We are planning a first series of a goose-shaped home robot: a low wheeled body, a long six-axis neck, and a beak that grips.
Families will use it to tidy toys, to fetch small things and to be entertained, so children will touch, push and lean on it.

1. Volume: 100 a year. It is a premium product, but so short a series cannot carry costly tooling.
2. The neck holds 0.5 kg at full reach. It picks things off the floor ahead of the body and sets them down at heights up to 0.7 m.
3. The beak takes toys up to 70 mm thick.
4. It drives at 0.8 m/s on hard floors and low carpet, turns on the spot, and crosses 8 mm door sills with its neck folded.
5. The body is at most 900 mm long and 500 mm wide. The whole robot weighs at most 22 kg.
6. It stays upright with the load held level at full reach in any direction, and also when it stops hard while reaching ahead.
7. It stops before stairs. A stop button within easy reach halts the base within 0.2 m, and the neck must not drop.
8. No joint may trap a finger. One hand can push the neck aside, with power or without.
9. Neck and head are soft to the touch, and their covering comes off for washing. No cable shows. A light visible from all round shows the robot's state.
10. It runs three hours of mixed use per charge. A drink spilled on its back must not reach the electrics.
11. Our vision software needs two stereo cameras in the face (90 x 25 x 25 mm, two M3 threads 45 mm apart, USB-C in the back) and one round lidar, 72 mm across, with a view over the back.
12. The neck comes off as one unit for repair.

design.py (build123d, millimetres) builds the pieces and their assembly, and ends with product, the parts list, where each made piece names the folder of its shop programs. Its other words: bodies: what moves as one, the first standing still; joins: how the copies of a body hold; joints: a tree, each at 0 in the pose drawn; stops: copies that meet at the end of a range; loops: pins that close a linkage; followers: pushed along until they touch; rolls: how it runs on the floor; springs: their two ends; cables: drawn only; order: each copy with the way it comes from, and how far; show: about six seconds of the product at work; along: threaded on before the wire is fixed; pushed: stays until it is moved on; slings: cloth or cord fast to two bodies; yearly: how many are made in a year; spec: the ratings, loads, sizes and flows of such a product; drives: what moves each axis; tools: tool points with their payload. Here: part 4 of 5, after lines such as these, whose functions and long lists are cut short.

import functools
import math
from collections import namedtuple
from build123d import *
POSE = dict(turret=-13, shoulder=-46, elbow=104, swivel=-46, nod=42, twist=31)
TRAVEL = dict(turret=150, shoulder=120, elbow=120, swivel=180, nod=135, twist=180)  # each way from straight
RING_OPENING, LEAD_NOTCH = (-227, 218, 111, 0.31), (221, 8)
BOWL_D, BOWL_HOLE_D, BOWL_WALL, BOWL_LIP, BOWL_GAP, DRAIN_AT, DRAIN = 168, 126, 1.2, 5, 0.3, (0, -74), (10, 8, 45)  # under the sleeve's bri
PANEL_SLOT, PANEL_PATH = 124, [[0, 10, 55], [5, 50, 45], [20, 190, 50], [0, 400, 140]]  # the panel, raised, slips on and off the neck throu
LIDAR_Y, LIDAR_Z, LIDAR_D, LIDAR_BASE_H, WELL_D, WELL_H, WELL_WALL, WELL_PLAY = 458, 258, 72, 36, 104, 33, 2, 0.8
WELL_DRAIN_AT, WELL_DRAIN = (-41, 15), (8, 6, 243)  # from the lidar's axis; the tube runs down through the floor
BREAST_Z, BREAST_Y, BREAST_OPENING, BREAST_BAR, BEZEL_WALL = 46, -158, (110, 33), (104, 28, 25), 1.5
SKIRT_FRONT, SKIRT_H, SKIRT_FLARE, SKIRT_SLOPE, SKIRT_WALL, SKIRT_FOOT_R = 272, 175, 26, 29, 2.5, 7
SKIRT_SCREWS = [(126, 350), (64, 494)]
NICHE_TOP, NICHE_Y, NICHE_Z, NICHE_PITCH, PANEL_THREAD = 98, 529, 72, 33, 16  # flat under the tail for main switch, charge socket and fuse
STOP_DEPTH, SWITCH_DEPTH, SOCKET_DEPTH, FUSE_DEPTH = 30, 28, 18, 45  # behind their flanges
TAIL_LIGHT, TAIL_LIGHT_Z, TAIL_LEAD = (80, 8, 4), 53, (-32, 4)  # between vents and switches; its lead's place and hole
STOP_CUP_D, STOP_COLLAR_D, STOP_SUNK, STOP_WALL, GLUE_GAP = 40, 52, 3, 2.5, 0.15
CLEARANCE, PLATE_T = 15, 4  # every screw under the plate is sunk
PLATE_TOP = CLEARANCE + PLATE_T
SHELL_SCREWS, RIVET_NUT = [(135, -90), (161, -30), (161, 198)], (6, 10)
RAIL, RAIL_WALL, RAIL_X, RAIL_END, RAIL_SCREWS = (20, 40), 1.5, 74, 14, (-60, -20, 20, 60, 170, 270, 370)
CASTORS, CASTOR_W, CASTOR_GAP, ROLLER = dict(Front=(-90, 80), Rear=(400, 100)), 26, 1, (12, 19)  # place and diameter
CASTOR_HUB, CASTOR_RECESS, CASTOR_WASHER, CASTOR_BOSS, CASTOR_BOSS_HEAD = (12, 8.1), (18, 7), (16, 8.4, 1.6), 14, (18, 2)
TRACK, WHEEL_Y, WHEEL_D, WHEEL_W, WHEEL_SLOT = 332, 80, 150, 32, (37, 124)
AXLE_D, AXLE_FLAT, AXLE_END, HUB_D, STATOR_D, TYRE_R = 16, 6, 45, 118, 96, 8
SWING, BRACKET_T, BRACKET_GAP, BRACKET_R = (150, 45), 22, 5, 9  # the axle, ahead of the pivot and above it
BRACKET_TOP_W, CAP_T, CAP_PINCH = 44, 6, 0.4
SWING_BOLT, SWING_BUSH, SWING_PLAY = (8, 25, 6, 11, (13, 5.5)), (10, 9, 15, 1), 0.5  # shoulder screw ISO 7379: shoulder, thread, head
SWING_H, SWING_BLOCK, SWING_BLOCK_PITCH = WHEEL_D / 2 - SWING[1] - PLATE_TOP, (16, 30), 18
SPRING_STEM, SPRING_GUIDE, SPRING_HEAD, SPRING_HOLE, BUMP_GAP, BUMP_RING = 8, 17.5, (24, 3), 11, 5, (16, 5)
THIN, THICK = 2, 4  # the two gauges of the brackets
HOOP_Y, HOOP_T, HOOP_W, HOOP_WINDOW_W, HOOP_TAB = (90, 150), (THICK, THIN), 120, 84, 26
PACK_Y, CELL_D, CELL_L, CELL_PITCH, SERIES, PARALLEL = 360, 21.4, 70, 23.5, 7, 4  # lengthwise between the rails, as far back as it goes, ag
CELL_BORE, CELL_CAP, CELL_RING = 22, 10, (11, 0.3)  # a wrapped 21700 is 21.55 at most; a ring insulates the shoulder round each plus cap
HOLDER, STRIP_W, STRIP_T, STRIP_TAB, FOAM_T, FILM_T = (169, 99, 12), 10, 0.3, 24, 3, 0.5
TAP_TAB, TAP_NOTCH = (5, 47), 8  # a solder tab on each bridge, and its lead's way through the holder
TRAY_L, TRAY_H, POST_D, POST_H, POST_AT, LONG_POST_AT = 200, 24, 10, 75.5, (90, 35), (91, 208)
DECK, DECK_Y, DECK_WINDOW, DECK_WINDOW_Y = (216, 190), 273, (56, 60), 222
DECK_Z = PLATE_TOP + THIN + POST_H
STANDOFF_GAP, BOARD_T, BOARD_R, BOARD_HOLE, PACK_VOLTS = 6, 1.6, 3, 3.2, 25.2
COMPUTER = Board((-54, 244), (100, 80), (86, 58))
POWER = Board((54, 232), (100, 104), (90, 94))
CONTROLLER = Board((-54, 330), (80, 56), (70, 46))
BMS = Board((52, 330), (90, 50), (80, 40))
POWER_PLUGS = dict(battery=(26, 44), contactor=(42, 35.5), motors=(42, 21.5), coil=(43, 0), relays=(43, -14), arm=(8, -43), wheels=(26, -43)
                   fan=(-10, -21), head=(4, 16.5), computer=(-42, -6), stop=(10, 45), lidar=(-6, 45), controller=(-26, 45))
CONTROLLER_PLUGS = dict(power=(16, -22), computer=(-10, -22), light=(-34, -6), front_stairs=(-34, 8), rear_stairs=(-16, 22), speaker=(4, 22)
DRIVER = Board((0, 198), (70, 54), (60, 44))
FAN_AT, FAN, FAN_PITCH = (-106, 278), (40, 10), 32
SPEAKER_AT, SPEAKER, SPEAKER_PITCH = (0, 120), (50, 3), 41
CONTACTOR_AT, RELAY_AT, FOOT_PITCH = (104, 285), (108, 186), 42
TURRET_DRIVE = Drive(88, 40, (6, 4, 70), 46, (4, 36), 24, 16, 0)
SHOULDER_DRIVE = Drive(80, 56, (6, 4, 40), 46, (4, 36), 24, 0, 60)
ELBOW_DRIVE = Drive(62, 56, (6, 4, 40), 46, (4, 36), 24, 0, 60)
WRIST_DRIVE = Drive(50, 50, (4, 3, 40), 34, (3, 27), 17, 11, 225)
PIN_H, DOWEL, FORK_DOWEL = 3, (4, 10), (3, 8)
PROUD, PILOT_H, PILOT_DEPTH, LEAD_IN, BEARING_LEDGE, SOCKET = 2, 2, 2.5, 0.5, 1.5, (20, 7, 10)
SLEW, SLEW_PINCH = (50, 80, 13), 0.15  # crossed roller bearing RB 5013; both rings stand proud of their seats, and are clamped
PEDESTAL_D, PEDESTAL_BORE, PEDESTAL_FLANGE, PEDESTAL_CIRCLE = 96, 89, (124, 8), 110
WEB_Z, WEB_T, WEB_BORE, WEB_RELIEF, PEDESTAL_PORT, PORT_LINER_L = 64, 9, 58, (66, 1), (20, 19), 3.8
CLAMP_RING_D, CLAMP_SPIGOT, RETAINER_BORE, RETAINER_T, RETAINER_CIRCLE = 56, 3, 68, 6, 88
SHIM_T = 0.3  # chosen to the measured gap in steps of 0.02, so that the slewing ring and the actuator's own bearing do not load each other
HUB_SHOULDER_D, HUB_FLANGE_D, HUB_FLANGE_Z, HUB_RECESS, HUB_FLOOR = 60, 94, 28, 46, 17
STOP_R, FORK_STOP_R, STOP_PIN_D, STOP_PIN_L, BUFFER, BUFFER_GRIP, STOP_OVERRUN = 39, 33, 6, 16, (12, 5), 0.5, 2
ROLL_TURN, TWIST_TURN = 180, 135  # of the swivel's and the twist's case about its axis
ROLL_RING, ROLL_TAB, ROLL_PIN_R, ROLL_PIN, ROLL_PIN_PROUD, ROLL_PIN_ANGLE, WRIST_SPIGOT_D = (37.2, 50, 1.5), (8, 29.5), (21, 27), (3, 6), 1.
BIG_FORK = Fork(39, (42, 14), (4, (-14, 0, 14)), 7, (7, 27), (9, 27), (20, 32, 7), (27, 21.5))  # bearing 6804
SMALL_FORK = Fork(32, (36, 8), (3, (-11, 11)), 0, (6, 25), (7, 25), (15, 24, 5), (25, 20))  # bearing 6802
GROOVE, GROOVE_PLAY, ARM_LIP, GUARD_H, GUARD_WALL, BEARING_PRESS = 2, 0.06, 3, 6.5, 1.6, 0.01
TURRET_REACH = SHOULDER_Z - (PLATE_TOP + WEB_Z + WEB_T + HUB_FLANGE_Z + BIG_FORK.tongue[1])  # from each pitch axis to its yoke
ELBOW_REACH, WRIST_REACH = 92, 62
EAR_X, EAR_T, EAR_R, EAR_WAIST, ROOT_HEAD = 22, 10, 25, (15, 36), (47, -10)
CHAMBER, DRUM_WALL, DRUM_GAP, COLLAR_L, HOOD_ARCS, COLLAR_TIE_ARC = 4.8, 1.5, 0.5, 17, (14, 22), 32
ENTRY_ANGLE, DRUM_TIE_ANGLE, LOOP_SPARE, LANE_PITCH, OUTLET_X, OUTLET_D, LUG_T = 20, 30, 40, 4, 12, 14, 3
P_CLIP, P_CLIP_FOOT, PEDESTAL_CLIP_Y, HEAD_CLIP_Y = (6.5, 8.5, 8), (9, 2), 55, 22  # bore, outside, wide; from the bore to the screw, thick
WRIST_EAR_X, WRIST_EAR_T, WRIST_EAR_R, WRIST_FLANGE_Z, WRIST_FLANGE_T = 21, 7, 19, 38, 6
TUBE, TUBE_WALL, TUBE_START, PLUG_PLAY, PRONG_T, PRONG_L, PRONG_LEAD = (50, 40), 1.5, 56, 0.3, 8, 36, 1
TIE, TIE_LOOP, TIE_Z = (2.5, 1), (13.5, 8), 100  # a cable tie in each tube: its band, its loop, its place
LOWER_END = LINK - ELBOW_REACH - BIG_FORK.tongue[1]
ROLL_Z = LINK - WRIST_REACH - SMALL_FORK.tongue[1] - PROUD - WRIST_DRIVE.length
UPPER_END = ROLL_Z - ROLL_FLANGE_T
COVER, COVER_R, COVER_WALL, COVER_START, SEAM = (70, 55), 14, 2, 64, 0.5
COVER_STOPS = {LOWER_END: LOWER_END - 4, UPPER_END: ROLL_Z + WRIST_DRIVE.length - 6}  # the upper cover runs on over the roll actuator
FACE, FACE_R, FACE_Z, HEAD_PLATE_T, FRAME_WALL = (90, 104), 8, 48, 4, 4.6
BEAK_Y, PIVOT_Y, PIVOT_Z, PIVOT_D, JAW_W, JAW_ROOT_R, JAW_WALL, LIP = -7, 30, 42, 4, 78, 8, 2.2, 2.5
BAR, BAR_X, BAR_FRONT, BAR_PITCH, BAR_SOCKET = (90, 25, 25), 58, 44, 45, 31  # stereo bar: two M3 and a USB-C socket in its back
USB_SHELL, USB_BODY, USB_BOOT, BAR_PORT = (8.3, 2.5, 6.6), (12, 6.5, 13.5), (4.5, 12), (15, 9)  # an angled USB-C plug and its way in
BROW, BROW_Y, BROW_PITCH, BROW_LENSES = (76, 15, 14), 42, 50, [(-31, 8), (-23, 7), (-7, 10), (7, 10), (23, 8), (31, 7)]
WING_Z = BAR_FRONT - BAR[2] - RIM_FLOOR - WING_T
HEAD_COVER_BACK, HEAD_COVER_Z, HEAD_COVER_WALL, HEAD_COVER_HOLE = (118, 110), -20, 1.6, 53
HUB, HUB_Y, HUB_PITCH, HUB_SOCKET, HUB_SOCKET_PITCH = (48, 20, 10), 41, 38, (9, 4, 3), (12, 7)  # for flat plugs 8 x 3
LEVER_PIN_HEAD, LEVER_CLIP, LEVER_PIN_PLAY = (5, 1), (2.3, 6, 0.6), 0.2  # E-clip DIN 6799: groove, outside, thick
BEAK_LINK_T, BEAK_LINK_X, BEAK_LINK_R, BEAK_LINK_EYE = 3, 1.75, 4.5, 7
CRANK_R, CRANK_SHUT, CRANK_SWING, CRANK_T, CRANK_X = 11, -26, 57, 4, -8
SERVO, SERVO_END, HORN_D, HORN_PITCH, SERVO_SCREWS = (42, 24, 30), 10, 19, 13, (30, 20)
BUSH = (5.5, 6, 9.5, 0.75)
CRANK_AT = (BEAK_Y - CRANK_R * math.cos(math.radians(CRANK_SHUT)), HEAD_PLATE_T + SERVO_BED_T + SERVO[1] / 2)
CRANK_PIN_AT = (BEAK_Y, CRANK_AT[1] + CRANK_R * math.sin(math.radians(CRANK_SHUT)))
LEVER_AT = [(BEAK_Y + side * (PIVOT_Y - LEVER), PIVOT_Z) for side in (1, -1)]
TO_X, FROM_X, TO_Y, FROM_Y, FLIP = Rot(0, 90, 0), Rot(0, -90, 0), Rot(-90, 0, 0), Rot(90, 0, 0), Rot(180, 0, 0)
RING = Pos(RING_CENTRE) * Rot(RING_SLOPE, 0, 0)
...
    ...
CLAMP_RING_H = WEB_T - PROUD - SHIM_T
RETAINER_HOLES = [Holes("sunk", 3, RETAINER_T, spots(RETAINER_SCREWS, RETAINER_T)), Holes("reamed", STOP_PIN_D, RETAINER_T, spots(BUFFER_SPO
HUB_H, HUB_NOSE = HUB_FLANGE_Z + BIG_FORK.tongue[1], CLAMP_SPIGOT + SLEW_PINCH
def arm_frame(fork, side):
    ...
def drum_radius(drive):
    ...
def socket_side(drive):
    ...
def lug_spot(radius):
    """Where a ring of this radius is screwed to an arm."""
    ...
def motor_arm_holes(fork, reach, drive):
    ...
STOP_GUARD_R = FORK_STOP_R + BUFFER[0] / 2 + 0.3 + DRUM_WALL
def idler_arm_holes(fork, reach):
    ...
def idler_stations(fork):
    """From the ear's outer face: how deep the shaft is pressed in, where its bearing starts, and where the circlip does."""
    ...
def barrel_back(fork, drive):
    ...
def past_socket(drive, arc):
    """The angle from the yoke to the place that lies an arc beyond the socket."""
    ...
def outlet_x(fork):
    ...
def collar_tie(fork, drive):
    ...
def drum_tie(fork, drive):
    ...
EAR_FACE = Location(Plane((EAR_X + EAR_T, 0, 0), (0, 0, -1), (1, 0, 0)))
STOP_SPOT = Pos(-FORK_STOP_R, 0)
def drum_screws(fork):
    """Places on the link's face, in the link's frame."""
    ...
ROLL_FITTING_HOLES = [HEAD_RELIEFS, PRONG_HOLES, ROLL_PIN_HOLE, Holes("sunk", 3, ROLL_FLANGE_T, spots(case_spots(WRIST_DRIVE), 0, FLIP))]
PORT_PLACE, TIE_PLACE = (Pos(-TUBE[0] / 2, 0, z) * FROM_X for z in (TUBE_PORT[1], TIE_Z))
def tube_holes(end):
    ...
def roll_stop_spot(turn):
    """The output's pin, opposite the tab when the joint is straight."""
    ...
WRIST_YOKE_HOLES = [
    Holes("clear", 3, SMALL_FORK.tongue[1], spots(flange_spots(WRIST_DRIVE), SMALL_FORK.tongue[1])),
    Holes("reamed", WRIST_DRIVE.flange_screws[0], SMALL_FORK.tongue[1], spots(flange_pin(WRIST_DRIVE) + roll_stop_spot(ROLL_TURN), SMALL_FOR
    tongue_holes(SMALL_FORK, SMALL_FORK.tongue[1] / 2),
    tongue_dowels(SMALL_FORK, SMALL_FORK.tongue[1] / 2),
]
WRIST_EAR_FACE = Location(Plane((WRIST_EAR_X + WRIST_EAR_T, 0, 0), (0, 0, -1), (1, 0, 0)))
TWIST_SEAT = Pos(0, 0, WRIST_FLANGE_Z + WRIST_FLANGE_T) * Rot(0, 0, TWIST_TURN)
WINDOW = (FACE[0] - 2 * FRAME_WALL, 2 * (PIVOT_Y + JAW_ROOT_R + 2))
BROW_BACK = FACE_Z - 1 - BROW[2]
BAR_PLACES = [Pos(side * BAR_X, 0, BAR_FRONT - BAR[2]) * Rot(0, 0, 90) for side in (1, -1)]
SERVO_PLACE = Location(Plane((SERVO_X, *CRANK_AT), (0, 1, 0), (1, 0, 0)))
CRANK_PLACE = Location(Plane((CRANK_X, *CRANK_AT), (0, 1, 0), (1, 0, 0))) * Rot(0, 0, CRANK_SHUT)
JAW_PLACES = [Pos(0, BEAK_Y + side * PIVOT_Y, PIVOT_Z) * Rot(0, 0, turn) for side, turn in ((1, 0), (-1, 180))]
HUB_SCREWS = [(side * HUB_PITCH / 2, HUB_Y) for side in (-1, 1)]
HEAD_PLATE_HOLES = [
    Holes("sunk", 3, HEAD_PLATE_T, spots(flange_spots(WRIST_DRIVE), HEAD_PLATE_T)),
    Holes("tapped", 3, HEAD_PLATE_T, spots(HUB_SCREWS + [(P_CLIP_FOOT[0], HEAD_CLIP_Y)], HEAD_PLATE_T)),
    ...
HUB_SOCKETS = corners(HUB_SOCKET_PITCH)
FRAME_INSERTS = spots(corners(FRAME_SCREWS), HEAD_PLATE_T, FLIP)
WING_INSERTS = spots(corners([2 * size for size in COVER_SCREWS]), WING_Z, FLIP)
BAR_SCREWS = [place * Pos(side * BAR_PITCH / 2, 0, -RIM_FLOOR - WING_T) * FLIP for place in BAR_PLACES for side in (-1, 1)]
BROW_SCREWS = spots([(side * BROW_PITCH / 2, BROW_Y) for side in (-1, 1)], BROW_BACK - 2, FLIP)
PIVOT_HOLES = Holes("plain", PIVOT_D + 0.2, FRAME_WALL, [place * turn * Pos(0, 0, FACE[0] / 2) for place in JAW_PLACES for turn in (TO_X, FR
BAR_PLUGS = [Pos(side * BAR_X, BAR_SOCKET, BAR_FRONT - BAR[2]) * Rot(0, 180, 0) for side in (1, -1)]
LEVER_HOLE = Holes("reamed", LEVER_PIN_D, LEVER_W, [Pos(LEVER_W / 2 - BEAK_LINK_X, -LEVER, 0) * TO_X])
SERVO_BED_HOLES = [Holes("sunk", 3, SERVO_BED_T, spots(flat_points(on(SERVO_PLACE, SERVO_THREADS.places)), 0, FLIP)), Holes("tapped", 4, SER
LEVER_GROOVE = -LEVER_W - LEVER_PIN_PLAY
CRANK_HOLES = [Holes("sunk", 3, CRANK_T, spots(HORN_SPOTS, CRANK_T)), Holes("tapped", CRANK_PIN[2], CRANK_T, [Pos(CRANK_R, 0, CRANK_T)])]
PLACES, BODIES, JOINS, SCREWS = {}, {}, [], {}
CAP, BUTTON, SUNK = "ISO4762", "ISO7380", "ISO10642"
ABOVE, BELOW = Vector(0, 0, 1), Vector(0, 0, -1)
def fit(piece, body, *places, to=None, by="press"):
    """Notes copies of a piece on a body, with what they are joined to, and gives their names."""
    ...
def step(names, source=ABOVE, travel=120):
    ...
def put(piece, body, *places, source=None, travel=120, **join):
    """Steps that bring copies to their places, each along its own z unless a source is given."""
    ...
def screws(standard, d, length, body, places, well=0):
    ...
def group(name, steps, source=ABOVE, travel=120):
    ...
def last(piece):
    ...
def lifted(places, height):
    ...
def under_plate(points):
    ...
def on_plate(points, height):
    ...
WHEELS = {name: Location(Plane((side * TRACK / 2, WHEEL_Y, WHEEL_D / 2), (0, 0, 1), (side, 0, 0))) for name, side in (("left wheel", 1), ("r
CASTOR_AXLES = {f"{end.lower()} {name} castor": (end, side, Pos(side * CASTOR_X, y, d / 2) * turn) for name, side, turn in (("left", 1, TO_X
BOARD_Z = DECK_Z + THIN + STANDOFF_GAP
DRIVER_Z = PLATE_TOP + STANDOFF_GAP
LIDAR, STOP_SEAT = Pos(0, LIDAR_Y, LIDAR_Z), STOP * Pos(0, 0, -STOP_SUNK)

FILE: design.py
def cradle():
    """Two leading arms and their cross bar, on shoulder screws in two blocks; the wheels go in last."""
    outward, bar = (TO_X, FROM_X), CRADLE * Pos(0, *CROSS_BAR_AT)
    frame = put("Cross bar", "cradle", bar)
    for place, turn in zip(WHEEL_BRACKETS, outward):
        arm = put("Wheel bracket", "cradle", place)
        arm += put("Swing bush", "cradle", *(place * end * Pos(0, 0, BRACKET_T / 2 - SWING_BUSH[1]) for end in outward), travel=15, to=last("Wheel bracket"))
        frame += group(last("Wheel bracket").lower(), arm, way(turn), 20)
    frame += screws(BUTTON, 5, 35, "cradle", on(bar, lifted(CROSS_BAR_HOLES.places, BRACKET_T)))
    steps = put("Swing block", "base", *SWING_BLOCKS) + screws(SUNK, 5, 12, "base", under_plate(BLOCK_SCREWS)) + group("cradle", frame)
    steps += put("Swing bolt", "base", *(CRADLE * turn * Pos(0, 0, SWING_BLOCK_X + SWING_BLOCK[0] / 2) for turn in outward), travel=40)
    steps += put("Wheel spring", "base", *SPRING_SEATS)
    for place in SPRING_SEATS:
        stem = put("Spring post", "base", place * Pos(0, 0, -SPRING_BASE))
        steps += group(last("Spring post").lower(), stem + put("Bump ring", "base", place * Pos(0, 0, BUMP_GAP), source=BELOW, travel=35, to=last("Spring post")))
    steps += screws(SUNK, 4, 12, "base", under_plate(flat_points(SPRING_SEATS)))
    for (name, wheel), bracket in zip(WHEELS.items(), WHEEL_BRACKETS):
        cap = bracket * Pos(0, SWING[0], SWING[1] + AXLE_FLAT)
        steps += step(fit("Hub stator", "cradle", wheel) + fit("Hub rotor", name, wheel) + fit("Tyre", name, wheel), travel=160)
        steps += put("Axle cap", "cradle", cap) + screws(CAP, 5, 16, "cradle", on(cap, spots(CAP_SCREWS, CAP_T)))
    return steps


def rail(place, side):
    """A rail with its rivet nuts and its two castors."""
    steps = put("Rail", "base", place) + put("Rivet nut", "base", *on(place, lifted(RAIL_HOLES[0].places, -RIVET_NUT[1])), travel=15, to=last("Rail"), by="crimp")
    for name, (end, hand, axle) in CASTOR_AXLES.items():
        if hand == side:
            wall = axle * Pos(0, 0, -CASTOR_GAP - CASTOR_W / 2)
            steps += put("Castor boss", "base", wall, source=-way(axle), travel=25, to=last("Rail")) + put("Castor washer", "base", wall, travel=10)
            steps += step(fit(f"{end} castor hub", "base", axle) + fit(f"{end} castor wheel", name, axle), way(axle), 20)
            steps += screws(CAP, 8, 35, "base", [axle * Pos(0, 0, CASTOR_HUB_ENDS[1])])
    return group(last("Rail").lower(), steps)


def mounted(piece, board, z):
    return put(piece, "base", Pos(*board.at, z)) + screws(BUTTON, 3, 6, "base", spots(board_holes(board), z + BOARD_T))


def running_gear():
    steps = put("Floor plate", "base", Pos(0, 0, CLEARANCE))
    steps += put("Long standoff", "base", *spots(board_holes(DRIVER), CLEARANCE), source=BELOW, travel=20, to="Floor plate-1") + mounted("Wheel driver", DRIVER, DRIVER_Z)
    steps += rail(RAILS[0], 1) + rail(RAILS[1], -1) + screws(SUNK, 4, 12, "base", under_plate(RAIL_FEET))
    steps += put("Loudspeaker", "base", PLATE * Pos(*SPEAKER_AT)) + screws(BUTTON, 3, 6, "base", on_plate(SPEAKER_SCREWS, SPEAKER[1]))
    steps += put("Rear hoop", "base", PLATE * Pos(0, HOOP_Y[1])) + screws(BUTTON, 4, 6, "base", on_plate(HOOP_FEET[1], HOOP_T[1])) + cradle()
    return steps + put("Stair sensor", "base", *STAIR_PLACES) + screws(BUTTON, 3, 6, "base", on_plate(STAIR_SCREWS, THIN))


def clip(body, place):
    return put("P-clip", body, place, travel=20) + screws(CAP, 3, 5, body, [place * Pos(P_CLIP_FOOT[0], 0, P_CLIP_FOOT[1])])


def tied(piece, body, place, host):
    return [{"put": fit(piece, body, place, to=host, by="tie"), "in_place": "tied"}]


def pedestal():
    drive, bearing = PLATE * Pos(0, 0, WEB_Z - TURRET_DRIVE.length), PLATE * Pos(0, 0, SEAT_Z)
    retainer, turn = bearing * Pos(0, 0, SLEW[2]), Rot(0, 0, POSE["turret"])
    hub = bearing * turn
    steps = put("Pedestal", "base", PLATE) + put("Port liner", "base", PLATE * PEDESTAL_HOLES[-1].places[0] * Pos(0, 0, -PORT_LINER_L), travel=10, to="Pedestal-1", by="glue")
    steps += clip("base", PLATE * Pos(0, PEDESTAL_CLIP_Y, PEDESTAL_FLANGE[1]))
    steps += put("Dowel", "base", *on_plate(PEDESTAL_DOWELS, 0.5 - PLATE_T), source=BELOW, travel=15, to="Pedestal-1")
    steps += step(fit("Turret actuator case", "base", drive) + fit("Turret actuator output", "turret", drive * turn), BELOW, 80)
    steps += screws(CAP, 4, 10, "base", on(bearing, spots(case_spots(TURRET_DRIVE), -SUNK_DEPTH)))
    steps += put("Turret shim", "turret", hub * Pos(0, 0, -CLAMP_RING_H - SHIM_T)) + put("Clamp ring", "turret", hub * Pos(0, 0, -CLAMP_RING_H))
    steps += put("Dowel", "turret", *on(hub, spots(flange_pin(TURRET_DRIVE), CLAMP_SPIGOT - DOWEL[1] / 2)), travel=15, to="Clamp ring-1")
    steps += step(fit("Slewing ring outer", "base", bearing) + fit("Slewing ring inner", "turret", bearing))
    steps += put("Bearing retainer", "base", retainer) + screws(SUNK, 3, 10, "base", on(retainer, RETAINER_HOLES[0].places))
    steps += buffers("Turret buffer pin", "base", on(retainer, spots(BUFFER_SPOTS)), RETAINER_T, "Bearing retainer-1")
    steps += put("Pedestal shroud", "base", Location(), to="Turret bowl-1", by="rests")
    pin = hub * Pos(0, -STOP_R, SLEW[2] + RETAINER_T + 0.5)
    steps += group("turret hub", put("Turret hub", "turret", hub) + put("Stop pin", "turret", pin, source=BELOW, travel=20, to="Turret hub-1"))
    return steps + screws(CAP, 4, 30, "turret", on(hub, spots(flange_spots(TURRET_DRIVE), HUB_FLOOR)), well=HUB_H - HUB_FLOOR)


def buffers(pin, body, places, thick, host):
    steps = []
    for place in places:
        steps += put(pin, body, place, travel=20, to=host)
        steps += put("Stop buffer", body, place * Pos(0, 0, thick), travel=10, to=last(pin))
    return steps


def padding(face, host):
    return put("Insulator", "base", face, to=host, by="glue") + put("Foam pad", "base", face * Pos(0, 0, FILM_T), to=last("Insulator"), by="glue")


def battery():
    steps = put("Cell holder", "base", PACK) + put("Cell", "base", *cell_places(), source=ABOVE) + put("Cell holder", "base", PACK * Pos(0, 0, CELL_L) * FLIP, source=ABOVE)
    steps += put("Cell ring", "base", *lifted(cell_places(), CELL_L - CELL_RING[1]), travel=10)
    JOINS.extend([f"Cell ring-{k}", f"Cell-{k}", "glue"] for k in range(1, len(CELLS) + 1))
    for piece, places, reach in (("Bridge strip", BRIDGES, CELL_PITCH), ("Terminal strip", TERMINALS, 1)):
        for place in places:
            steps += put(piece, "base", PACK * place, source=ABOVE if place.position.Z > 0 else BELOW, travel=10)
            JOINS.extend([last(piece), f"Cell-{k}", "weld"] for k, (x, _) in enumerate(CELLS, 1) if abs(x - place.position.X) < reach)
    order = put("Battery tray", "base", TRAY) + put("Deck post", "base", *on_plate(POSTS, THIN)) + put("Long post", "base", *on_plate(LONG_POSTS, 0))
    order += screws(SUNK, 4, 12, "base", under_plate(POSTS + LONG_POSTS)) + padding(TRAY * Pos(0, 0, THIN), "Battery tray-1") + group("battery", steps)
    steps = put("Board deck", "base", Pos(0, 0, DECK_Z)) + put("Standoff", "base", *spots(DECK_STANDOFFS, DECK_Z), source=BELOW, travel=20, to="Board deck-1")
    steps += padding(TRAY * Pos(0, 0, THIN + POST_H) * FLIP, "Board deck-1")
    return order + group("deck", steps) + screws(BUTTON, 4, 8, "base", spots(POSTS + LONG_POSTS, DECK_Z + THIN))


def electrics():
    steps = put("Fan", "base", PLATE * Pos(*FAN_AT)) + screws(CAP, 3, 14, "base", on_plate(FAN_SCREWS, FAN[1]))
    steps += put("Contactor", "base", PLATE * Pos(*CONTACTOR_AT)) + put("Brake relay", "base", *on_plate(RELAYS, 0)) + screws(BUTTON, 4, 6, "base", on_plate(FOOT_SCREWS, THIN))
    mast = put("Tail mast", "base", MAST) + put("Lidar well", "base", LIDAR * Pos(0, 0, -WELL_WALL))
    mast += put("Well drain", "base", LIDAR * Pos(*WELL_DRAIN_AT, -WELL_DRAIN[2]), source=BELOW, travel=10, to="Lidar well-1", by="glue")
    mast += step(fit("Lidar base", "base", LIDAR) + fit("Lidar dome", "base", LIDAR)) + screws(CAP, 3, 10, "base", on(LIDAR, spots(LIDAR_SCREWS, -WELL_WALL - THICK, FLIP)))
    steps += battery() + group("mast", mast) + screws(SUNK, 4, 8, "base", under_plate(MAST_SCREWS))
    for piece, board in zip(("Computer", "Power board", "Controller board", "Battery manager"), DECK_BOARDS):
        steps += mounted(piece, board, BOARD_Z)
    steps += put("Front hoop", "base", PLATE * Pos(0, HOOP_Y[0])) + screws(BUTTON, 4, 8, "base", on_plate(HOOP_FEET[0], HOOP_T[0]))
    back = BREAST * Pos(0, 0, -BREAST_BAR[2])
    eye = put("Camera bracket", "base", PLATE * Pos(0, CAMERA_BACK)) + put("Breast camera", "base", back, travel=30)
    eye += screws(BUTTON, 3, 6, "base", on(back, lifted(camera_holes(BAR_PITCH).places, THIN)))
    return steps + group("breast camera", eye) + screws(BUTTON, 4, 6, "base", on_plate(CAMERA_FEET, THIN))


def body_skin():
    fittings = on(NICHE_FACE, spots(NICHE_SPOTS))
    skirt = put("Skirt", "base", SKIRT) + put("Rivet nut", "base", *on_plate(both_sides(SKIRT_SCREWS), 0), source=BELOW, travel=15, to="Skirt-1", by="crimp")
    for piece, place in zip(("Main switch", "Charge socket", "Fuse holder"), fittings):
        skirt += put(piece, "base", place, travel=60) + put("Panel nut", "base", place * Pos(0, 0, -SKIRT_WALL) * FLIP, travel=50)
    skirt += put("Tail light", "base", TAIL_LIGHT_PLACE, travel=30, to="Skirt-1", by="glue")
    steps = [{"group": "skirt", "steps": skirt}, {"put": ["@skirt"], "path": [[0, 0, 90], [0, 220, 0]]}] + screws(SUNK, 4, 12, "base", under_plate(both_sides(SKIRT_SCREWS)))
    shell = put("Shell", "base", Location()) + put("Rivet nut", "base", *on_plate(both_sides(SHELL_SCREWS), 0), source=BELOW, travel=15, to="Shell-1", by="crimp")
    steps += group("shell", shell, travel=340) + screws(SUNK, 4, 12, "base", under_plate(both_sides(SHELL_SCREWS)))
    stop = put("Stop bezel", "base", STOP, to="Shell-1", by="glue") + step(fit("Stop button", "base", STOP_SEAT) + fit("Stop knob", "stop knob", STOP_SEAT), way(STOP), 50)
    steps += group("stop", stop + put("Panel nut", "base", STOP_SEAT * Pos(0, 0, -STOP_WALL) * FLIP, travel=35), way(STOP), 50)
    steps += put("Breast bezel", "base", BREAST, travel=30, to="Shell-1", by="glue") + put("Lidar lip", "base", LIDAR, travel=60, to="Shell-1", by="glue")
    steps += put("Ring diffuser", "base", RING, to="Shell-1", by="glue") + put("Light strip", "base", RING, to="Ring diffuser-1", by="glue")  # both on adhesive tape
    bowl = put("Turret bowl", "base", Location()) + put("Drain tube", "base", Pos(*DRAIN_AT, BOWL_Z + BOWL_WALL - DRAIN[2]), source=BELOW, travel=10, to="Turret bowl-1", by="glue")
    return steps + group("bowl", bowl, travel=160) + screws(BUTTON, 4, 8, "base", BOWL_HOLES.places)


def back_panel():
    """It goes on last, when the neck's leads have been plugged in through the ring."""
    steps = [{"put": fit("Back panel", "base", RING), "path": PANEL_PATH}]
    for place in on(RING, PANEL_HOLES.places):  # each screw comes in from its side, under the neck
        aside = [math.copysign(130, place.position.X), 10, 110]
        steps += [{"put": move["put"], "path": [way(RING) * 14, aside]} for move in screws(BUTTON, 3, 6, "base", [place])]
    return steps


# ---------------------------------------------------------------- neck
def barrel(frame, fork, drive, toward):
    """Where an actuator lies in its fork, with its own x toward the given side."""
    return frame * Location(Plane((barrel_back(fork, drive), 0, 0), toward, (1, 0, 0)))


def pitch_joint(name, fork, reach, drive, yoke, parent, frame, child, link, ear):
    """Motor arm, collar and actuator onto the yoke, then the next link's ear with its drum, then the idler arm and the guards."""
    big, title, across = fork is BIG_FORK, name.capitalize(), way(frame, 1, 0, 0)
    motor, idler, face = frame * arm_frame(fork, -1), frame * arm_frame(fork, 1), link * (EAR_FACE if big else WRIST_EAR_FACE)
    d, size, thick = fork.screws[0], "Idler" if big else "Wrist idler", fork.idler_arm[0]
    to_yoke, to_case, motor_guard, *_ = motor_arm_holes(fork, reach, drive)
    dowels = put("Fork dowel", parent, *(arm * Pos(reach + fork.tongue[1] / 2, fork.dowel, GROOVE - FORK_DOWEL[1] / 2) for arm in (motor, idler)), travel=10, to=yoke)
    steps = put(f"{title} motor arm", parent, motor) + put(f"{title} collar", parent, frame * TO_X, travel=20)
    steps += screws(CAP, 3, 8, parent, on(motor, spots(lug_spot(drum_radius(drive)), -THIN, FLIP)))
    steps += step(fit(f"{title} actuator case", parent, barrel(frame, fork, drive, (0, socket_side(drive), 0))) + fit(f"{title} actuator output", child, barrel(link, fork, drive, (0, 0, -1))), across, 20)
    steps = dowels + group(f"{name} drive", steps + screws(SUNK, d, 16 if big else 12, parent, on(motor, to_case.places)), -across)
    steps += screws(SUNK, d, 12 if big else 10, parent, on(motor, to_yoke.places))
    ear += put(f"{size} shaft", child, face, travel=20, to=ear[0]["put"][0]) + put(f"{title} drum", child, link * TO_X, source=-across, travel=60)
    steps += group(f"{name} ear", ear + screws(CAP, 3, 8, child, on(link, lifted(drum_screws(fork), LUG_T))), across, 50)
    steps += screws(CAP, d, 16 if big else 12, child, on(face, spots(flange_spots(drive))))
    steps += tied("Drum tie", parent, frame * TO_X * collar_tie(fork, drive), f"{title} collar-1") + tied("Drum tie", child, link * TO_X * drum_tie(fork, drive), f"{title} drum-1")
    _, start, end = idler_stations(fork)
    bearing, (to_yoke, idler_guard, *_) = face * Pos(0, 0, start), idler_arm_holes(fork, reach)
    arm = put(f"{title} idler arm", parent, idler)
    arm += step(fit(f"{size} bearing outer", parent, bearing, to=last(f"{title} idler arm")) + fit(f"{size} bearing inner", child, bearing, to=last(f"{size} shaft"), by="glue"), across, 20)  # retaining compound
    arm += buffers("Buffer pin", parent, on(idler, spots(FORK_BUFFER_SPOTS * big, thick, FLIP)), thick, last(f"{title} idler arm"))
    if big:
        arm += put("Stop guard", parent, idler, source=-across, travel=20) + screws(CAP, 3, 8, parent, on(idler, spots(lug_spot(STOP_GUARD_R), -THIN, FLIP)))
    steps += group(f"{name} idler", arm, across, 40) + screws(SUNK, d, 12 if big else 10, parent, on(idler, to_yoke.places))
    steps += put(f"{size} circlip", child, face * Pos(0, 0, end), travel=10, to=last(f"{size} shaft"), by="snap")
    for side, holes in ((motor * Pos(0, 0, fork.motor_arm[0]), on(motor, motor_guard.places)), (idler * Pos(0, 0, thick), on(idler, idler_guard.places))):
        steps += put("Joint guard" if big else "Wrist guard", parent, side, travel=20) + screws(SUNK, 3, 12, parent, lifted(holes, GUARD_H))
    return steps


def root(body, link):
    steps = put("Root fitting", body, link)
    return steps + put("Stop pin", body, link * EAR_FACE * STOP_SPOT * Pos(0, 0, -EAR_T), travel=20, to=last("Root fitting"))


def limb(name, body, link, end, fitting):
    """The tube onto its root, the far fitting into it, then covers and cuffs."""
    steps = put(f"{name} tube", body, link, travel=50) + fitting + screws(BUTTON, 4, 8, body, on(link, tube_holes(end)[0].places))
    steps += put("Snap bush", body, *[link * PORT_PLACE] * (end == UPPER_END), travel=10, to=f"{name} tube-1", by="snap")
    steps += tied("Cable tie", body, link * TIE_PLACE, f"{name} tube-1")
    for half in (link, link * Rot(0, 0, 180)):
        steps += put(f"{name} cover", body, half, source=way(half, 0, 1, 0), travel=40) + screws(SUNK, 3, 16, body, on(half, cover_holes(end).places))
    cuffs = fit("Cuff", body, link * Pos(0, 0, COVER_START), link * Pos(0, 0, COVER_STOPS[end]) * FLIP)
    return steps + [{"put": cuffs, "in_place": "opened"}]  # stretched and slid over the covers


ROLL_DRIVE, TWIST_DRIVE = UPPER * Pos(0, 0, ROLL_Z) * Rot(0, 0, ROLL_TURN), NOD * TWIST_SEAT
WRIST_YOKE = WRIST * Pos(0, 0, -WRIST_REACH - SMALL_FORK.tongue[1])


def wrist_actuator(parent, case, child, flange):
    return step(fit("Wrist actuator case", parent, case) + fit("Wrist actuator output", child, flange * Pos(0, 0, -PROUD - WRIST_DRIVE.length)), way(case), 20)


def ring_place(case):
    return case * Pos(0, 0, WRIST_DRIVE.length + (PROUD - ROLL_RING[2]) / 2) * Rot(0, 0, ROLL_PIN_ANGLE)


def roll_stop(name, parent, case, host):
    """The pin in a case's front, and the ring over it."""
    pin = on(case, spots(CASE_STOP_SPOT, WRIST_DRIVE.length + ROLL_PIN_PROUD - ROLL_PIN[1]))
    return put("Roll stop pin", parent, *pin, travel=10, to=host) + put("Stop ring", f"{name} ring", ring_place(case), travel=10)


def roll_pin(child, flange, turn, host):
    return put("Roll stop pin", child, *on(flange, spots(roll_stop_spot(turn), -PROUD)), source=-way(flange), travel=10, to=host)


def lining(piece, body, face, host):
    """A liner behind the pilot at an end of a hollow shaft, where the cables twist."""
    return put(piece, body, face * Pos(0, 0, PILOT_H), travel=10, to=host, by="glue")

def neck():
    steps = pitch_joint("shoulder", BIG_FORK, TURRET_REACH, SHOULDER_DRIVE, "Turret hub-1", "turret", TURRET, "lower link", LOWER, root("lower link", LOWER))
    steps += limb("Lower", "lower link", LOWER, LOWER_END, put("Elbow yoke", "lower link", LOWER * Pos(0, 0, LOWER_END), travel=50))
    steps += pitch_joint("elbow", BIG_FORK, ELBOW_REACH, ELBOW_DRIVE, "Elbow yoke-1", "lower link", ELBOW, "upper link", UPPER, root("upper link", UPPER))
    fitting = UPPER * Pos(0, 0, UPPER_END)
    roll = put("Roll fitting", "upper link", fitting) + lining("Long liner", "upper link", ROLL_DRIVE * FLIP, "Roll fitting-1")
    roll += wrist_actuator("upper link", ROLL_DRIVE, "wrist", WRIST_YOKE)
    roll += screws(SUNK, 3, 12, "upper link", on(fitting, ROLL_FITTING_HOLES[-1].places))
    steps += limb("Upper", "upper link", UPPER, UPPER_END, group("roll drive", roll, way(UPPER), 50))
    steps += roll_stop("swivel", "upper link", ROLL_DRIVE, "Wrist actuator case-1")
    steps += group("wrist yoke", put("Wrist yoke", "wrist", WRIST_YOKE) + roll_pin("wrist", WRIST_YOKE, ROLL_TURN, "Wrist yoke-1"), way(WRIST_YOKE))
    steps += lining("Long liner", "wrist", WRIST_YOKE, "Wrist yoke-1")
    steps += screws(CAP, 3, 12, "wrist", on(WRIST_YOKE, WRIST_YOKE_HOLES[0].places))
    bracket = put("Wrist bracket", "wrist bracket", NOD) + lining("Short liner", "wrist bracket", TWIST_DRIVE * FLIP, "Wrist bracket-1")
    bracket += wrist_actuator("wrist bracket", TWIST_DRIVE, "head", HEAD)
    bracket += screws(CAP, 3, 10, "wrist bracket", on(TWIST_DRIVE, spots(case_spots(WRIST_DRIVE), -WRIST_FLANGE_T, FLIP)))
    return steps + pitch_joint("wrist", SMALL_FORK, WRIST_REACH, WRIST_DRIVE, "Wrist yoke-1", "wrist", WRIST, "wrist bracket", NOD, bracket)


# ---------------------------------------------------------------- head
MICROPHONES = HEAD * Pos(15, BEAK_Y - WINDOW[1] / 2, 18) * TO_Y
USB_HUB = HEAD * Pos(0, HUB_Y) * FLIP


def beak():
    steps, forward = [], way(HEAD)
    for name, place, (y, z), x in zip(("upper", "lower"), on(HEAD, JAW_PLACES), LEVER_AT, (-BEAK_LINK_X, BEAK_LINK_X)):
        body, piece = f"{name} jaw", f"{name.capitalize()} jaw"
        link = HEAD * Location(Plane((x - BEAK_LINK_T / 2, *CRANK_PIN_AT), (0, y - CRANK_PIN_AT[0], z - CRANK_PIN_AT[1]), (1, 0, 0)))
        parts = put(piece, body, place) + put("Grip insert", body, place, source=way(place, 0, -1, 0), travel=20, to=f"{piece}-1", by="glue")
        parts += put("Jaw bush", body, *(place * turn * Pos(0, 0, JAW_W / 2 - BUSH[1]) for turn in (TO_X, FROM_X)), travel=12, to=f"{piece}-1")
        parts += put("Beak link", f"{name} beak link", link, source=-forward, travel=20)
        pin = place * LEVER_HOLE.places[0]
        clip_place = pin * Pos(0, 0, LEVER_GROOVE - LEVER_CLIP[2]) * Rot(0, 0, 180)
        parts += put("Lever pin", body, pin, travel=16, to=f"{piece}-1") + put("Lever clip", body, clip_place, source=-forward, travel=8, to=last("Lever pin"), by="snap")
        steps += group(body, parts, way(place, 0, 1, 0), 40)
    steps = group("beak", steps, forward, 60) + put("Pivot pin", "head", *on(HEAD, lifted(PIVOT_HOLES.places[::2], -FACE[0])), travel=95)
    return steps + put("Crank pin", "crank", HEAD * CRANK_PLACE * Pos(CRANK_R, 0, CRANK_T), travel=90)


def head():
    forward, crank, bed = way(HEAD), HEAD * CRANK_PLACE, HEAD * Pos(0, 0, HEAD_PLATE_T)
    servo = step(fit("Beak servo", "head", HEAD * SERVO_PLACE) + fit("Servo horn", "crank", crank)) + put("Crank", "crank", crank, travel=10)
    face = put("Face frame", "head", HEAD) + put("Insert M3", "head", *on(HEAD, FRAME_INSERTS + WING_INSERTS), travel=10, to="Face frame-1")
    servo += screws(SUNK, 3, 8, "crank", on(crank, CRANK_HOLES[0].places)) + put("Servo bed", "head", bed, source=-forward, travel=10)
    face += group("servo", servo + screws(SUNK, 3, 10, "head", on(bed, SERVO_BED_HOLES[0].places)), -forward, 50)
    face += beak() + put("Microphone board", "head", MICROPHONES, source=-forward, travel=30, to="Face frame-1", by="glue")
    face += put("Camera rim", "head", *(HEAD * Rot(0, 0, turn) * Pos(BAR_X, 0, BAR_FRONT - BAR[2]) for turn in (0, 180)), travel=40)
    face += put("Side camera", "head", *on(HEAD, BAR_PLACES), travel=40) + screws(BUTTON, 3, 10, "head", on(HEAD, BAR_SCREWS))
    face += [move for k, place in enumerate(on(HEAD, BAR_PLUGS), 1) for move in put("Camera plug", "head", place, travel=25, to=f"Side camera-{k}")]
    face += put("Brow camera", "head", HEAD * Pos(0, BROW_Y, BROW_BACK), travel=20) + screws(BUTTON, 3, 6, "head", on(HEAD, BROW_SCREWS))
    plate = put("Head plate", "head", HEAD) + lining("Short liner", "head", HEAD, "Head plate-1") + roll_pin("head", HEAD, TWIST_TURN, "Head plate-1")
    plate += put("USB hub", "head", USB_HUB, travel=20) + screws(CAP, 3, 14, "head", on(HEAD, spots(HUB_SCREWS, -HUB[2], FLIP)))
    steps = roll_stop("twist", "wrist bracket", TWIST_DRIVE, "Wrist actuator case-2") + group("head plate", plate, forward, 30)
    steps += screws(SUNK, 3, 8, "head", on(HEAD, HEAD_PLATE_HOLES[0].places)) + clip("head", bed * Pos(0, HEAD_CLIP_Y))
    steps += group("face", face, forward, 60) + screws(CAP, 3, 8, "head", on(HEAD, lifted(FRAME_INSERTS, HEAD_PLATE_T)))
    steps += screws(SUNK, 4, 10, "head", on(HEAD, HEAD_PLATE_HOLES[-1].places))
    for half in (HEAD, HEAD * Rot(0, 0, 180)):
        steps += put("Head cover", "head", half, source=way(half, 1, 0, 0), travel=90)
    return steps + screws(CAP, 3, 5, "head", on(HEAD, lifted(WING_INSERTS, 2)), well=WING_Z - HEAD_COVER_Z)


def dressing():
    names = fit("Shoulder sleeve", "base", SHOULDER_SLEEVE) + fit("Elbow sleeve", "upper link", ELBOW_SLEEVE) + fit("Hood", "head", HEAD)
    names += fit("Knot", "head", HEAD * KNOT, to="Hood-1", by="sew")
    names += fit("Left tie", "head", HEAD * KNOT, to="Knot-1", by="sew") + fit("Right tie", "head", HEAD * KNOT, to="Knot-1", by="sew")
    return [{"put": [name], "in_place": "tied"} for name in names]  # the sleeves are wrapped round and closed


ORDER = running_gear() + electrics() + body_skin()
ORDER += group("neck", pedestal() + neck() + head(), travel=300) + screws(SUNK, 5, 12, "base", under_plate(PEDESTAL_SCREWS)) + back_panel() + dressing()


def copies(piece, shape):
    return [place * shape for place in PLACES[piece]]


def screw_copies(piece):
    return copies(piece, screw(*SCREWS[piece]))


# ================================================================ cables
def cable(d, *legs, finish="black rubber"):
    """A cable along corner points, given leg by leg as body, frame and points; each bend is as wide as its runs allow, up to six diameters."""
    bodies, path = zip(*((body, point(frame, *p)) for body, frame, *points in legs for p in points))
    runs = [b - a for a, b in zip(path, path[1:])]
    ways = [run.normalized() for run in runs]
    turns = [0, *(math.tan(math.radians(a.get_angle(b)) / 2) for a, b in zip(ways, ways[1:])), 0]
    room = [run.length / (a + b or 1) for run, a, b in zip(runs, turns, turns[1:])]
    through = [[bodies[0], path[0], ways[0]]]
    for k in range(1, len(runs)):
        reach = turns[k] * min(6 * d, room[k - 1], room[k])
        through += [[bodies[k], path[k] - ways[k - 1] * reach, ways[k - 1]], [bodies[k], path[k] + ways[k] * reach, ways[k]]]
    through.append([bodies[-1], path[-1], ways[-1]])
    return {"d": d, "finish": finish, "through": [b for a, b in zip([None, *through], through) if not a or (b[1] - a[1]).length > 0.2]}


def fixed(*points):
    return ("base", Location(), *points)


def wire(d, *points, **more):
    return cable(d, fixed(*points), **more)


def rise(terminal, z):
    """From a terminal straight up; fall is the way down to one."""
    return terminal, (*terminal[:2], z)


def fall(terminal, z):
    return rise(terminal, z)[::-1]


def terminals(frame, table):
    return {name: tuple(point(frame, *at)) for name, at in table.items()}


def socket(name, z=0.0):
    """The way into one of the computer's sockets from the front, straight for its plug's length."""
    x, y, height = JACK[name]
    return (x, y - 42, height + z), (x, y, height + z)


def behind(x, depth):
    """The way down behind the battery to a terminal on the back of a fitting in the skirt."""
    y = PACK_Y + TRAY_L / 2 + 8
    return (x, y, DECK_Z + 20), (x, y, NICHE_Z), (x, NICHE_Y - depth, NICHE_Z)


def under_deck(terminal, z):
    """The way down past the deck's edge to a terminal that lies under it."""
    x, y, top = terminal
    return (DECK[0] / 2 + 10, y, z), (DECK[0] / 2 + 10, y, DECK_Z - 8), (x, y, top + 14), terminal


def leg(*points):
    return ("head", HEAD, *points)


def loop_radius(drive):
    """A loop springs out against the chamber's wall."""
    return (drive.d - BUS_D) / 2 + CHAMBER


def round_barrel(drive, *route):
    """Points in the chamber round a barrel, through corners of (angle from the yoke, place along the axis)."""
    r, points = loop_radius(drive), []
    for (a, x), (b, to) in zip(route, route[1:]):
        count = math.ceil(abs(b - a) / 15) or 1
        points += [(a + (b - a) * k / count, x + (to - x) * k / count) for k in range(count)]
    return [(x, socket_side(drive) * r * math.sin(math.radians(a)), -r * math.cos(math.radians(a))) for a, x in points + [route[-1]]]


Crossing = namedtuple("Crossing", "axis fork drive parent frame child link")
AT_SHOULDER = Crossing("shoulder", BIG_FORK, SHOULDER_DRIVE, "turret", TURRET, "lower link", LOWER)
AT_ELBOW = Crossing("elbow", BIG_FORK, ELBOW_DRIVE, "lower link", ELBOW, "upper link", UPPER)
AT_NOD = Crossing("nod", SMALL_FORK, WRIST_DRIVE, "wrist", WRIST, "wrist bracket", NOD)
BUS_LANE, LEAD_LANE = -LANE_PITCH / 2, LANE_PITCH / 2


def lane(joint, shift=0.0):
    return barrel_back(joint.fork, joint.drive) + 2 + SOCKET[2] / 2 + shift


def into_collar(joint, shift, arc=-SOCKET[0] / 2):
    """From the yoke through the collar's window, to an arc from the socket's middle."""
    x, r = lane(joint, shift), drum_radius(joint.drive)
    window = round_barrel(joint.drive, (ENTRY_ANGLE + 30, x), (past_socket(joint.drive, arc), x))
    return (joint.parent, joint.frame, (x + 1, socket_side(joint.drive) * 10, -r - 9), *window)


def rolling_loop(joint, shift, start):
    """From the socket under the collar's tie, round the U, and back under the drum's tie to its outlet."""
    drive, near, far = joint.drive, lane(joint, shift), outlet_x(joint.fork) - shift
    r, half, link = loop_radius(drive), (far - near) / 2, 180 + socket_side(drive) * POSE[joint.axis]
    turn = (link + 180 + TRAVEL[joint.axis]) / 2 + LOOP_SPARE
    bend = [(turn + math.degrees(half * math.sin(t) / r), near + half * (1 - math.cos(t))) for t in (math.pi * k / 6 for k in range(7))]
    still = round_barrel(drive, (past_socket(drive, SOCKET[0] / 2), lane(joint, start)), (past_socket(drive, COLLAR_TIE_ARC - 4), near), *bend[:4])
    moving = round_barrel(drive, *bend[4:], (link + DRUM_TIE_ANGLE, far))
    return (joint.parent, joint.frame, *still), (joint.child, joint.frame, *moving), (joint.child, joint.link, (far, socket_side(drive) * 2, r + 1.5))


def along_link(joint, shift):
    """Through the root fitting to the tie in the tube."""
    x = TIE_LOOP[0] / 2 - TUBE[0] / 2 - shift
    return (joint.child, joint.link, (OUTLET_X - shift, 0, TUBE_START + 8), (x, 0, TIE_Z - 12), (x, 0, TIE_Z + 10))


def bus_across(joint):
    return rolling_loop(joint, BUS_LANE, BUS_LANE)


def lead_across(joint):
    beside = (SOCKET[2] + LEAD_D) / 2 + 0.2
    return into_collar(joint, beside, 2), *rolling_loop(joint, LEAD_LANE, beside)


PLUS, BUS_D, LEAD_D, COAX_D = dict(finish="red rubber"), 3.5, 3, 2.5
PB = terminals(Pos(*POWER.at, BOARD_Z + BOARD_T), POWER_PLUGS)
CB = terminals(Pos(*CONTROLLER.at, BOARD_Z + BOARD_T), CONTROLLER_PLUGS)
BM = terminals(Pos(*BMS.at, BOARD_Z), dict(cells=(-39, 0, 10), out=(39, 0, 10), balance=(0, -21, 8), switch=(-20, 21, 8), charge=(0, 21, 8), data=(20, 21, 8)))
JACK = terminals(Pos(*COMPUTER.at, BOARD_Z), dict(head=(-28, -40, 9), breast=(-10, -40, 9), lidar=(8, -40, 9), supply=(27, -40, 7)))
WD = terminals(Pos(*DRIVER.at, DRIVER_Z), dict(left=(30, 0, 12), right=(-30, 0, 12), supply=(10, 22, 10), bus=(-10, 22, 10)))
KM = terminals(PLATE * Pos(*CONTACTOR_AT), dict(line=(7, 8, 38), load=(7, -8, 38), a1=(-7, 8, 38), a2=(-7, -8, 38)))
KB = {side: terminals(PLATE * Pos(side * RELAY_AT[0], RELAY_AT[1]), dict(motor=(side * 5, -10, 36), driver=(-side * 5, -3, 36), coil=(side * 5, 10, 36), on=(-side * 5, 10, 36))) for side in (1, -1)}
TABS = terminals(PACK, dict(plus=(3 * CELL_PITCH + STRIP_TAB - 3, 0, CELL_L - 2), minus=(3 - 3 * CELL_PITCH - STRIP_TAB, 0, 2)))
TAPS = [tuple(point(PACK * place, 0, TAP_TAB[1] - 0.5, STRIP_T * (place.position.Z < 0))) for place in BRIDGES]
LOOM = (-60, PACK_Y, 68)  # where the taps and the thermistor's pair gather into the balance lead
EYES = [tuple(point(place, 0, -4, 8)) for place in STAIR_PLACES]
HS = dict(zip(("supply", "brow", "uplink", "microphones"), ((x, HUB_Y + y, HUB_SOCKET[2]) for x, y in HUB_SOCKETS)))
SERVO_TOP = CRANK_AT[0] + SERVO[0] - SERVO_END
FOOT_CLIP_Z, HEAD_CLIP_Z = PLATE_TOP + PEDESTAL_FLANGE[1] + P_CLIP[1] / 2 + 0.4, HEAD_PLATE_T + P_CLIP[1] / 2

# Pack: 7S4P, 25.2 V. Its plus runs in a sleeved 2.5 mm2 lead to the 20 A slow fuse under the tail; the battery manager switches its minus, at the main switch's word,
#   and reads each group on a tab. The charge socket's plus lies on the fuse's load side, its minus on the manager's charge port, both in 1.5 mm2.
#   The manager's data port is isolated. The chassis floats: no single chafed wire shorts the pack.
# Motor rail: 25 V, 35 A peak, from the power board through the contactor and back. The controller first charges it through 10 ohm, for the 0.2 s that a one-shot allows,
#   and reads its voltage before it closes the contactor and after it has opened it. The rail has two branches, each with a blade fuse, an XT30 plug and a small plug for CAN:
#   wheels, 15 A on 1.5 mm2: the wheel driver (2 x 8 A peak), and from it one cable through a brake relay to each hub motor (its sensor cores pass the relay by);
#   neck, 10 A on 0.75 mm2 FEP from end to end (18 A for a second): from actuator to actuator and to the beak servo. Each actuator drives its own encoders and brake.
# The stop button feeds the precharge and the coils of contactor and brake relays; a monostable holds these on only while the controller keeps pulsing it.
#   When they drop, the spring brakes of shoulder, elbow and wrist close, and the windings of turret and wheels are shorted: the base stops in 0.15 m
#   and can still be pushed. The brakes slip under about 35 N at the head, so the neck can be pushed off what it has caught.
# Head rail: 25 V from ahead of the contactor, through a 1 A fuse on the power board and two 0.14 mm2 cores in the head lead, to the hub: the cameras see on after a stop.
# 12 V rail: power board, 4 A, for the computer, the lidar and the fan. 5 V rail: power board, 2 A, for the controller, light strip, tail light, stair sensors and loudspeaker.
#   The controller allows 0.8 m/s only over floor that the breast camera has seen, and else 0.4 m/s, from which it stops in 40 mm; the eyes lead their wheels by 50 or more.
# USB: the computer feeds the breast camera (0.4 A); the hub makes the head's 5 V (1.3 A) from the head rail. The lidar's data go by Ethernet.
CABLES = [
    wire(4, TABS["plus"], *behind(NICHE_PITCH + 3, FUSE_DEPTH)[1:], **PLUS),
    wire(4, *behind(NICHE_PITCH - 3, FUSE_DEPTH)[::-1], (70, 380, 152), *fall(PB["battery"], 152), **PLUS),
    wire(4, *rise(PB["contactor"], 144), *fall(KM["line"], 144), **PLUS),
    wire(4, *rise(KM["load"], 134), *fall(PB["motors"], 134), **PLUS),
    wire(4, TABS["minus"], (0, 246, 34), (60, 246, 76), (60, 384, 76), (60, 384, 144), *fall(BM["cells"], 144)),
    wire(4, *rise(BM["out"], 138), *fall(PB["battery"], 138)),
    wire(3, *rise(BM["charge"], 132), (44, 400, 124), *behind(-3, SOCKET_DEPTH)),
    wire(3, *behind(3, SOCKET_DEPTH)[:0:-1], (NICHE_PITCH, PACK_Y + TRAY_L / 2 + 8, NICHE_Z - 18), (NICHE_PITCH, NICHE_Y - FUSE_DEPTH, NICHE_Z - 3), **PLUS),
    wire(3, *rise(BM["switch"], 134), (-20, 400, 134), *behind(-NICHE_PITCH, SWITCH_DEPTH)),
    *(wire(1.2, *rise(tap, LOOM[2] + math.copysign(10, tap[2] - LOOM[2])), (LOOM[0] + 4, tap[1], LOOM[2]), LOOM) for tap in TAPS),
    wire(1.2, tuple(point(PACK, 0, ROWS_Y[-1] + CELL_D / 2, CELL_L / 2)), LOOM),
    *(wire(1.2, TABS[name], (0, PACK_Y + side * 106, LOOM[2]), (LOOM[0], PACK_Y + side * 102, LOOM[2]), LOOM, **colour) for name, side, colour in (("plus", 1, PLUS), ("minus", -1, {}))),
    wire(3.5, LOOM, (LOOM[0], 384, LOOM[2]), (LOOM[0], 384, 128), (0, 310, 128), *fall(BM["balance"], 128)),
    wire(2, *rise(BM["data"], 122), *fall(CB["manager"], 122)),
    wire(1.5, *rise(PB["coil"], 122), *under_deck(KM["a1"], 122), **PLUS),
    wire(1.5, *rise(PB["coil"], 126), *under_deck(KM["a2"], 126)),
    wire(2.5, *rise(PB["relays"], 118), *fall(KB[1]["coil"], 118)),
    wire(2.5, *rise(KB[1]["on"], 84), *fall(KB[-1]["on"], 84)),
    cable(3.5, fixed(*rise(PB["stop"], 160), (60, 400, 190)), ("base", STOP_SEAT, (0, 0, -STOP_DEPTH - 35), (0, 0, -STOP_DEPTH))),
    wire(4, *rise(PB["controller"], 132), *fall(CB["power"], 132)),
    wire(3.5, *rise(PB["computer"], 134), (0, 168, 134), *socket("supply")),
    wire(3.5, *rise(CB["computer"], 136), (-102, 270, 136), (-102, 162, 136), *socket("head", 4)),
    wire(3, (3, LIDAR_Y, LIDAR_Z), (3, LIDAR_Y, 191), (3, 365, 171), *fall(PB["lidar"], 156)),
    wire(3.5, (-3, LIDAR_Y, LIDAR_Z), (-3, LIDAR_Y, 191), (-3, 365, 171), (-8, 220, 146), (-22, 162, 142), *socket("lidar")),
    wire(3.5, (0, CAMERA_BACK, BREAST_Z), (0, -100, BREAST_Z), (-56, -56, 46), (-56, 40, 46), (-32, 84, 48), (-32, 162, 50), *socket("breast")),
    wire(5, *rise(PB["wheels"], 134), (78, 157, 134), (60, 164, 84), *fall(WD["supply"], 70)),
    wire(2.5, *rise(PB["wheel_bus"], 120), (30, 168, 120), (20, 168, 76), *fall(WD["bus"], 62)),
    *(wire(5, *rise(WD[name], 74), *fall(KB[side]["driver"], 74)) for name, side in (("left", 1), ("right", -1))),
    *(cable(5, fixed(*rise(KB[side]["motor"], 92)), ("cradle", Location(), (side * 96, 104, 92), (side * 94, WHEEL_Y, WHEEL_D / 2), (side * (TRACK / 2 - AXLE_END), WHEEL_Y, WHEEL_D / 2))) for side in (1, -1)),
    wire(2.5, *rise(PB["fan"], 140), *fall((FAN_AT[0] - 11, FAN_AT[1] - 18.5, PLATE_TOP + FAN[1]), 140)),  # two cores
    wire(2.5, *rise(CB["speaker"], 138), (0, 296, 138), (-4, 166, 138), (-16, 164, 54), *fall((-10, SPEAKER_AT[1], PLATE_TOP + 20), 54)),
    wire(2, *rise(CB["front_stairs"], 118), (-116, 320, 118), (-112, 170, 106), (-104, 30, 100), (-140, 0, 70), *fall(EYES[3], 38)),
    *(wire(2, *rise(EYES[k + 2], 36), (side * 140, -12, 44), (side * 95, -30, 68), (side * RAIL_X, -66, 66), *fall(EYES[k], 62)) for k, side in enumerate((1, -1))),
    wire(2, *rise(EYES[0], 70), *fall(EYES[1], 70)),
    wire(2, *rise(CB["rear_stairs"], 118), (-74, 440, 100), *fall(EYES[5], 80)),
    wire(2, *rise(EYES[5], 46), *fall(EYES[4], 46)),
    cable(2.5, fixed(*rise(CB["light"], 176)), ("base", RING, (0, LEAD_NOTCH[0] + 1, -40), (0, LEAD_NOTCH[0] + 1, 1))),
    wire(2, *rise(CB["light"], 126), (-54, 480, 112), (-54, 480, TAIL_LIGHT_Z), (TAIL_LEAD[0], 505, TAIL_LIGHT_Z), (TAIL_LEAD[0], NICHE_Y, TAIL_LIGHT_Z)),
    # Neck bus: two loose cores and a CAN pair in a braid, free to twist. It and the head lead are clipped at the pedestal and in the head, and tied on each side of each pitch joint.
    wire(2, *rise(PB["arm_bus"], 122), (46, 166, 122), (6, 162, 54), (4, 84, 50), (0, 60, 40), (0, 34, 38), (21, 24, 37.5), (21, 11, 37.5)),
    wire(BUS_D, *rise(PB["arm"], 132), (58, 166, 128), (10, 162, 48), (1.5, 88, 46), (1.5, 68, FOOT_CLIP_Z), (1.5, 48, FOOT_CLIP_Z), (4, 36, 35), (24, 28, 39.5), (24, 11, 39.5)),
    cable(BUS_D, fixed((24, -11, 39.5), (24, -36, 37), (-15, -36, 28), (2.8, 0, 24)), ("turret", TURRET, (2.8, 0, -66)), into_collar(AT_SHOULDER, BUS_LANE)),
    cable(BUS_D, *bus_across(AT_SHOULDER), along_link(AT_SHOULDER, BUS_LANE), ("lower link", ELBOW, (-10, 0, -150), (-10, 0, -75)), into_collar(AT_ELBOW, BUS_LANE)),
    cable(BUS_D, *bus_across(AT_ELBOW), along_link(AT_ELBOW, BUS_LANE), ("upper link", UPPER, (-28.5, 3, 125), (-28.5, 3, ROLL_Z + 2))),
    cable(BUS_D, ("upper link", UPPER, (-28.5, -3, ROLL_Z + 2), (-28.5, -3, 115), (-2.2, -2, 115), (-2.2, 0, 166)), ("wrist", WRIST, (-2, 0, -52)), into_collar(AT_NOD, BUS_LANE)),
    cable(BUS_D, *bus_across(AT_NOD), leg((-1.5, -3, -1), (-1.5, -3, 11.5), (-1.5, HEAD_CLIP_Y - 6, HEAD_CLIP_Z), (-1.5, HEAD_CLIP_Y + 14, HEAD_CLIP_Z), (-22, 38, 22), (-22, SERVO_TOP, 22))),
    cable(COAX_D, ("wrist bracket", NOD, (2, -4, 30), (0, 10, 34.5), (-8, 26, 32), (-20.2, 22, 34), (-20.2, 20.2, 46))),  # spliced in at the drum's tie, for the twist actuator alone
    # Head lead: USB 3 in micro-coax and the hub's two supply cores in a PTFE wrap, as in a camera gimbal; it bears 200 deg each way in 40 mm, and the roll stops allow 182.
    #   Its flat plugs at the head's end, 8 x 3, pass the 11 bores beside the bus.
    wire(1.5, *rise(PB["head"], 126), (50, 166, 126), (2, 162, 60), (-1.75, 130, 47), (-1.75, 110, 46.5), **PLUS),
    cable(LEAD_D, fixed(*socket("head", -4)[::-1], (-2, 162, 48), (-1.75, 88, 46), (-1.75, 68, FOOT_CLIP_Z), (-1.75, 44, FOOT_CLIP_Z), (-2.8, 0, 30)), ("turret", TURRET, (-2.8, 0, -68)),
          *lead_across(AT_SHOULDER), along_link(AT_SHOULDER, LEAD_LANE), ("lower link", ELBOW, (-4, 0, -150), (-4, 0, -75)),
          *lead_across(AT_ELBOW), along_link(AT_ELBOW, LEAD_LANE), ("upper link", UPPER, (2.2, 3, 131), (2.2, 0, 166)), ("wrist", WRIST, (2, 0, -52)),
          *lead_across(AT_NOD), leg((1.75, -3, 0), (1.75, -3, 11), (1.75, HEAD_CLIP_Y - 6, HEAD_CLIP_Z), (1.75, HEAD_CLIP_Y + 10, HEAD_CLIP_Z), HS["uplink"])),
    cable(1.5, leg((1.75, HEAD_CLIP_Y + 4, HEAD_CLIP_Z), (1.75, HEAD_CLIP_Y + 10, HEAD_CLIP_Z), HS["supply"]), **PLUS),
    cable(2, leg(*rise(HS["brow"], 14), *fall((0, BROW_Y, BROW_BACK), 22))),
    cable(1.5, leg(*rise(HS["microphones"], 24), (30, 24, 24), (32, -30, 18), (15, -34, 18), (15, BEAK_Y - WINDOW[1] / 2 + 4.5, 18))),
    *(cable(COAX_D, leg((side * BAR_X, BAR_SOCKET - USB_BOOT[1], 8.5), (side * BAR_X, 6, 8.5), (side * 52, 6, -8), (side * 40, HUB_Y - 4, -7), (side * (HUB[0] / 2 + HUB_SOCKET[2]), HUB_Y - 4, -7))) for side in (1, -1)),
]


if __name__ == "__main__":
    assembly = Compound(children=[
        *copies("Floor plate", make_floor_plate()),  # Floor plate
        *copies("Long standoff", sleeve(STANDOFF_D, 3, PLATE_T + STANDOFF_GAP)),  # Long standoff
        *copies("Wheel bracket", make_wheel_bracket()),  # Wheel bracket
        *copies("Cross bar", make_cross_bar()),  # Cross bar
        *copies("Swing bush", flanged_bush(SWING_BOLT[0], *SWING_BUSH)),  # Swing bush
        *copies("Swing block", make_swing_block()),  # Swing block
        *copies("Swing bolt", shoulder_screw(*SWING_BOLT)),  # Swing bolt
        *copies("Wheel spring", make_wheel_spring()),  # Wheel spring
        *copies("Spring post", make_spring_post()),  # Spring post
        *copies("Bump ring", make_bump_ring()),  # Bump ring
        *copies("Hub stator", make_hub_stator()),  # Hub stator
        *copies("Hub rotor", make_hub_rotor()),  # Hub rotor
        *copies("Tyre", make_tyre()),  # Tyre
        *copies("Axle cap", make_axle_cap()),  # Axle cap
        *copies("Rail", make_rail()),  # Rail
        *copies("Castor boss", make_castor_boss()),  # Castor boss
        *copies("Castor washer", sleeve(*CASTOR_WASHER)),  # Castor washer
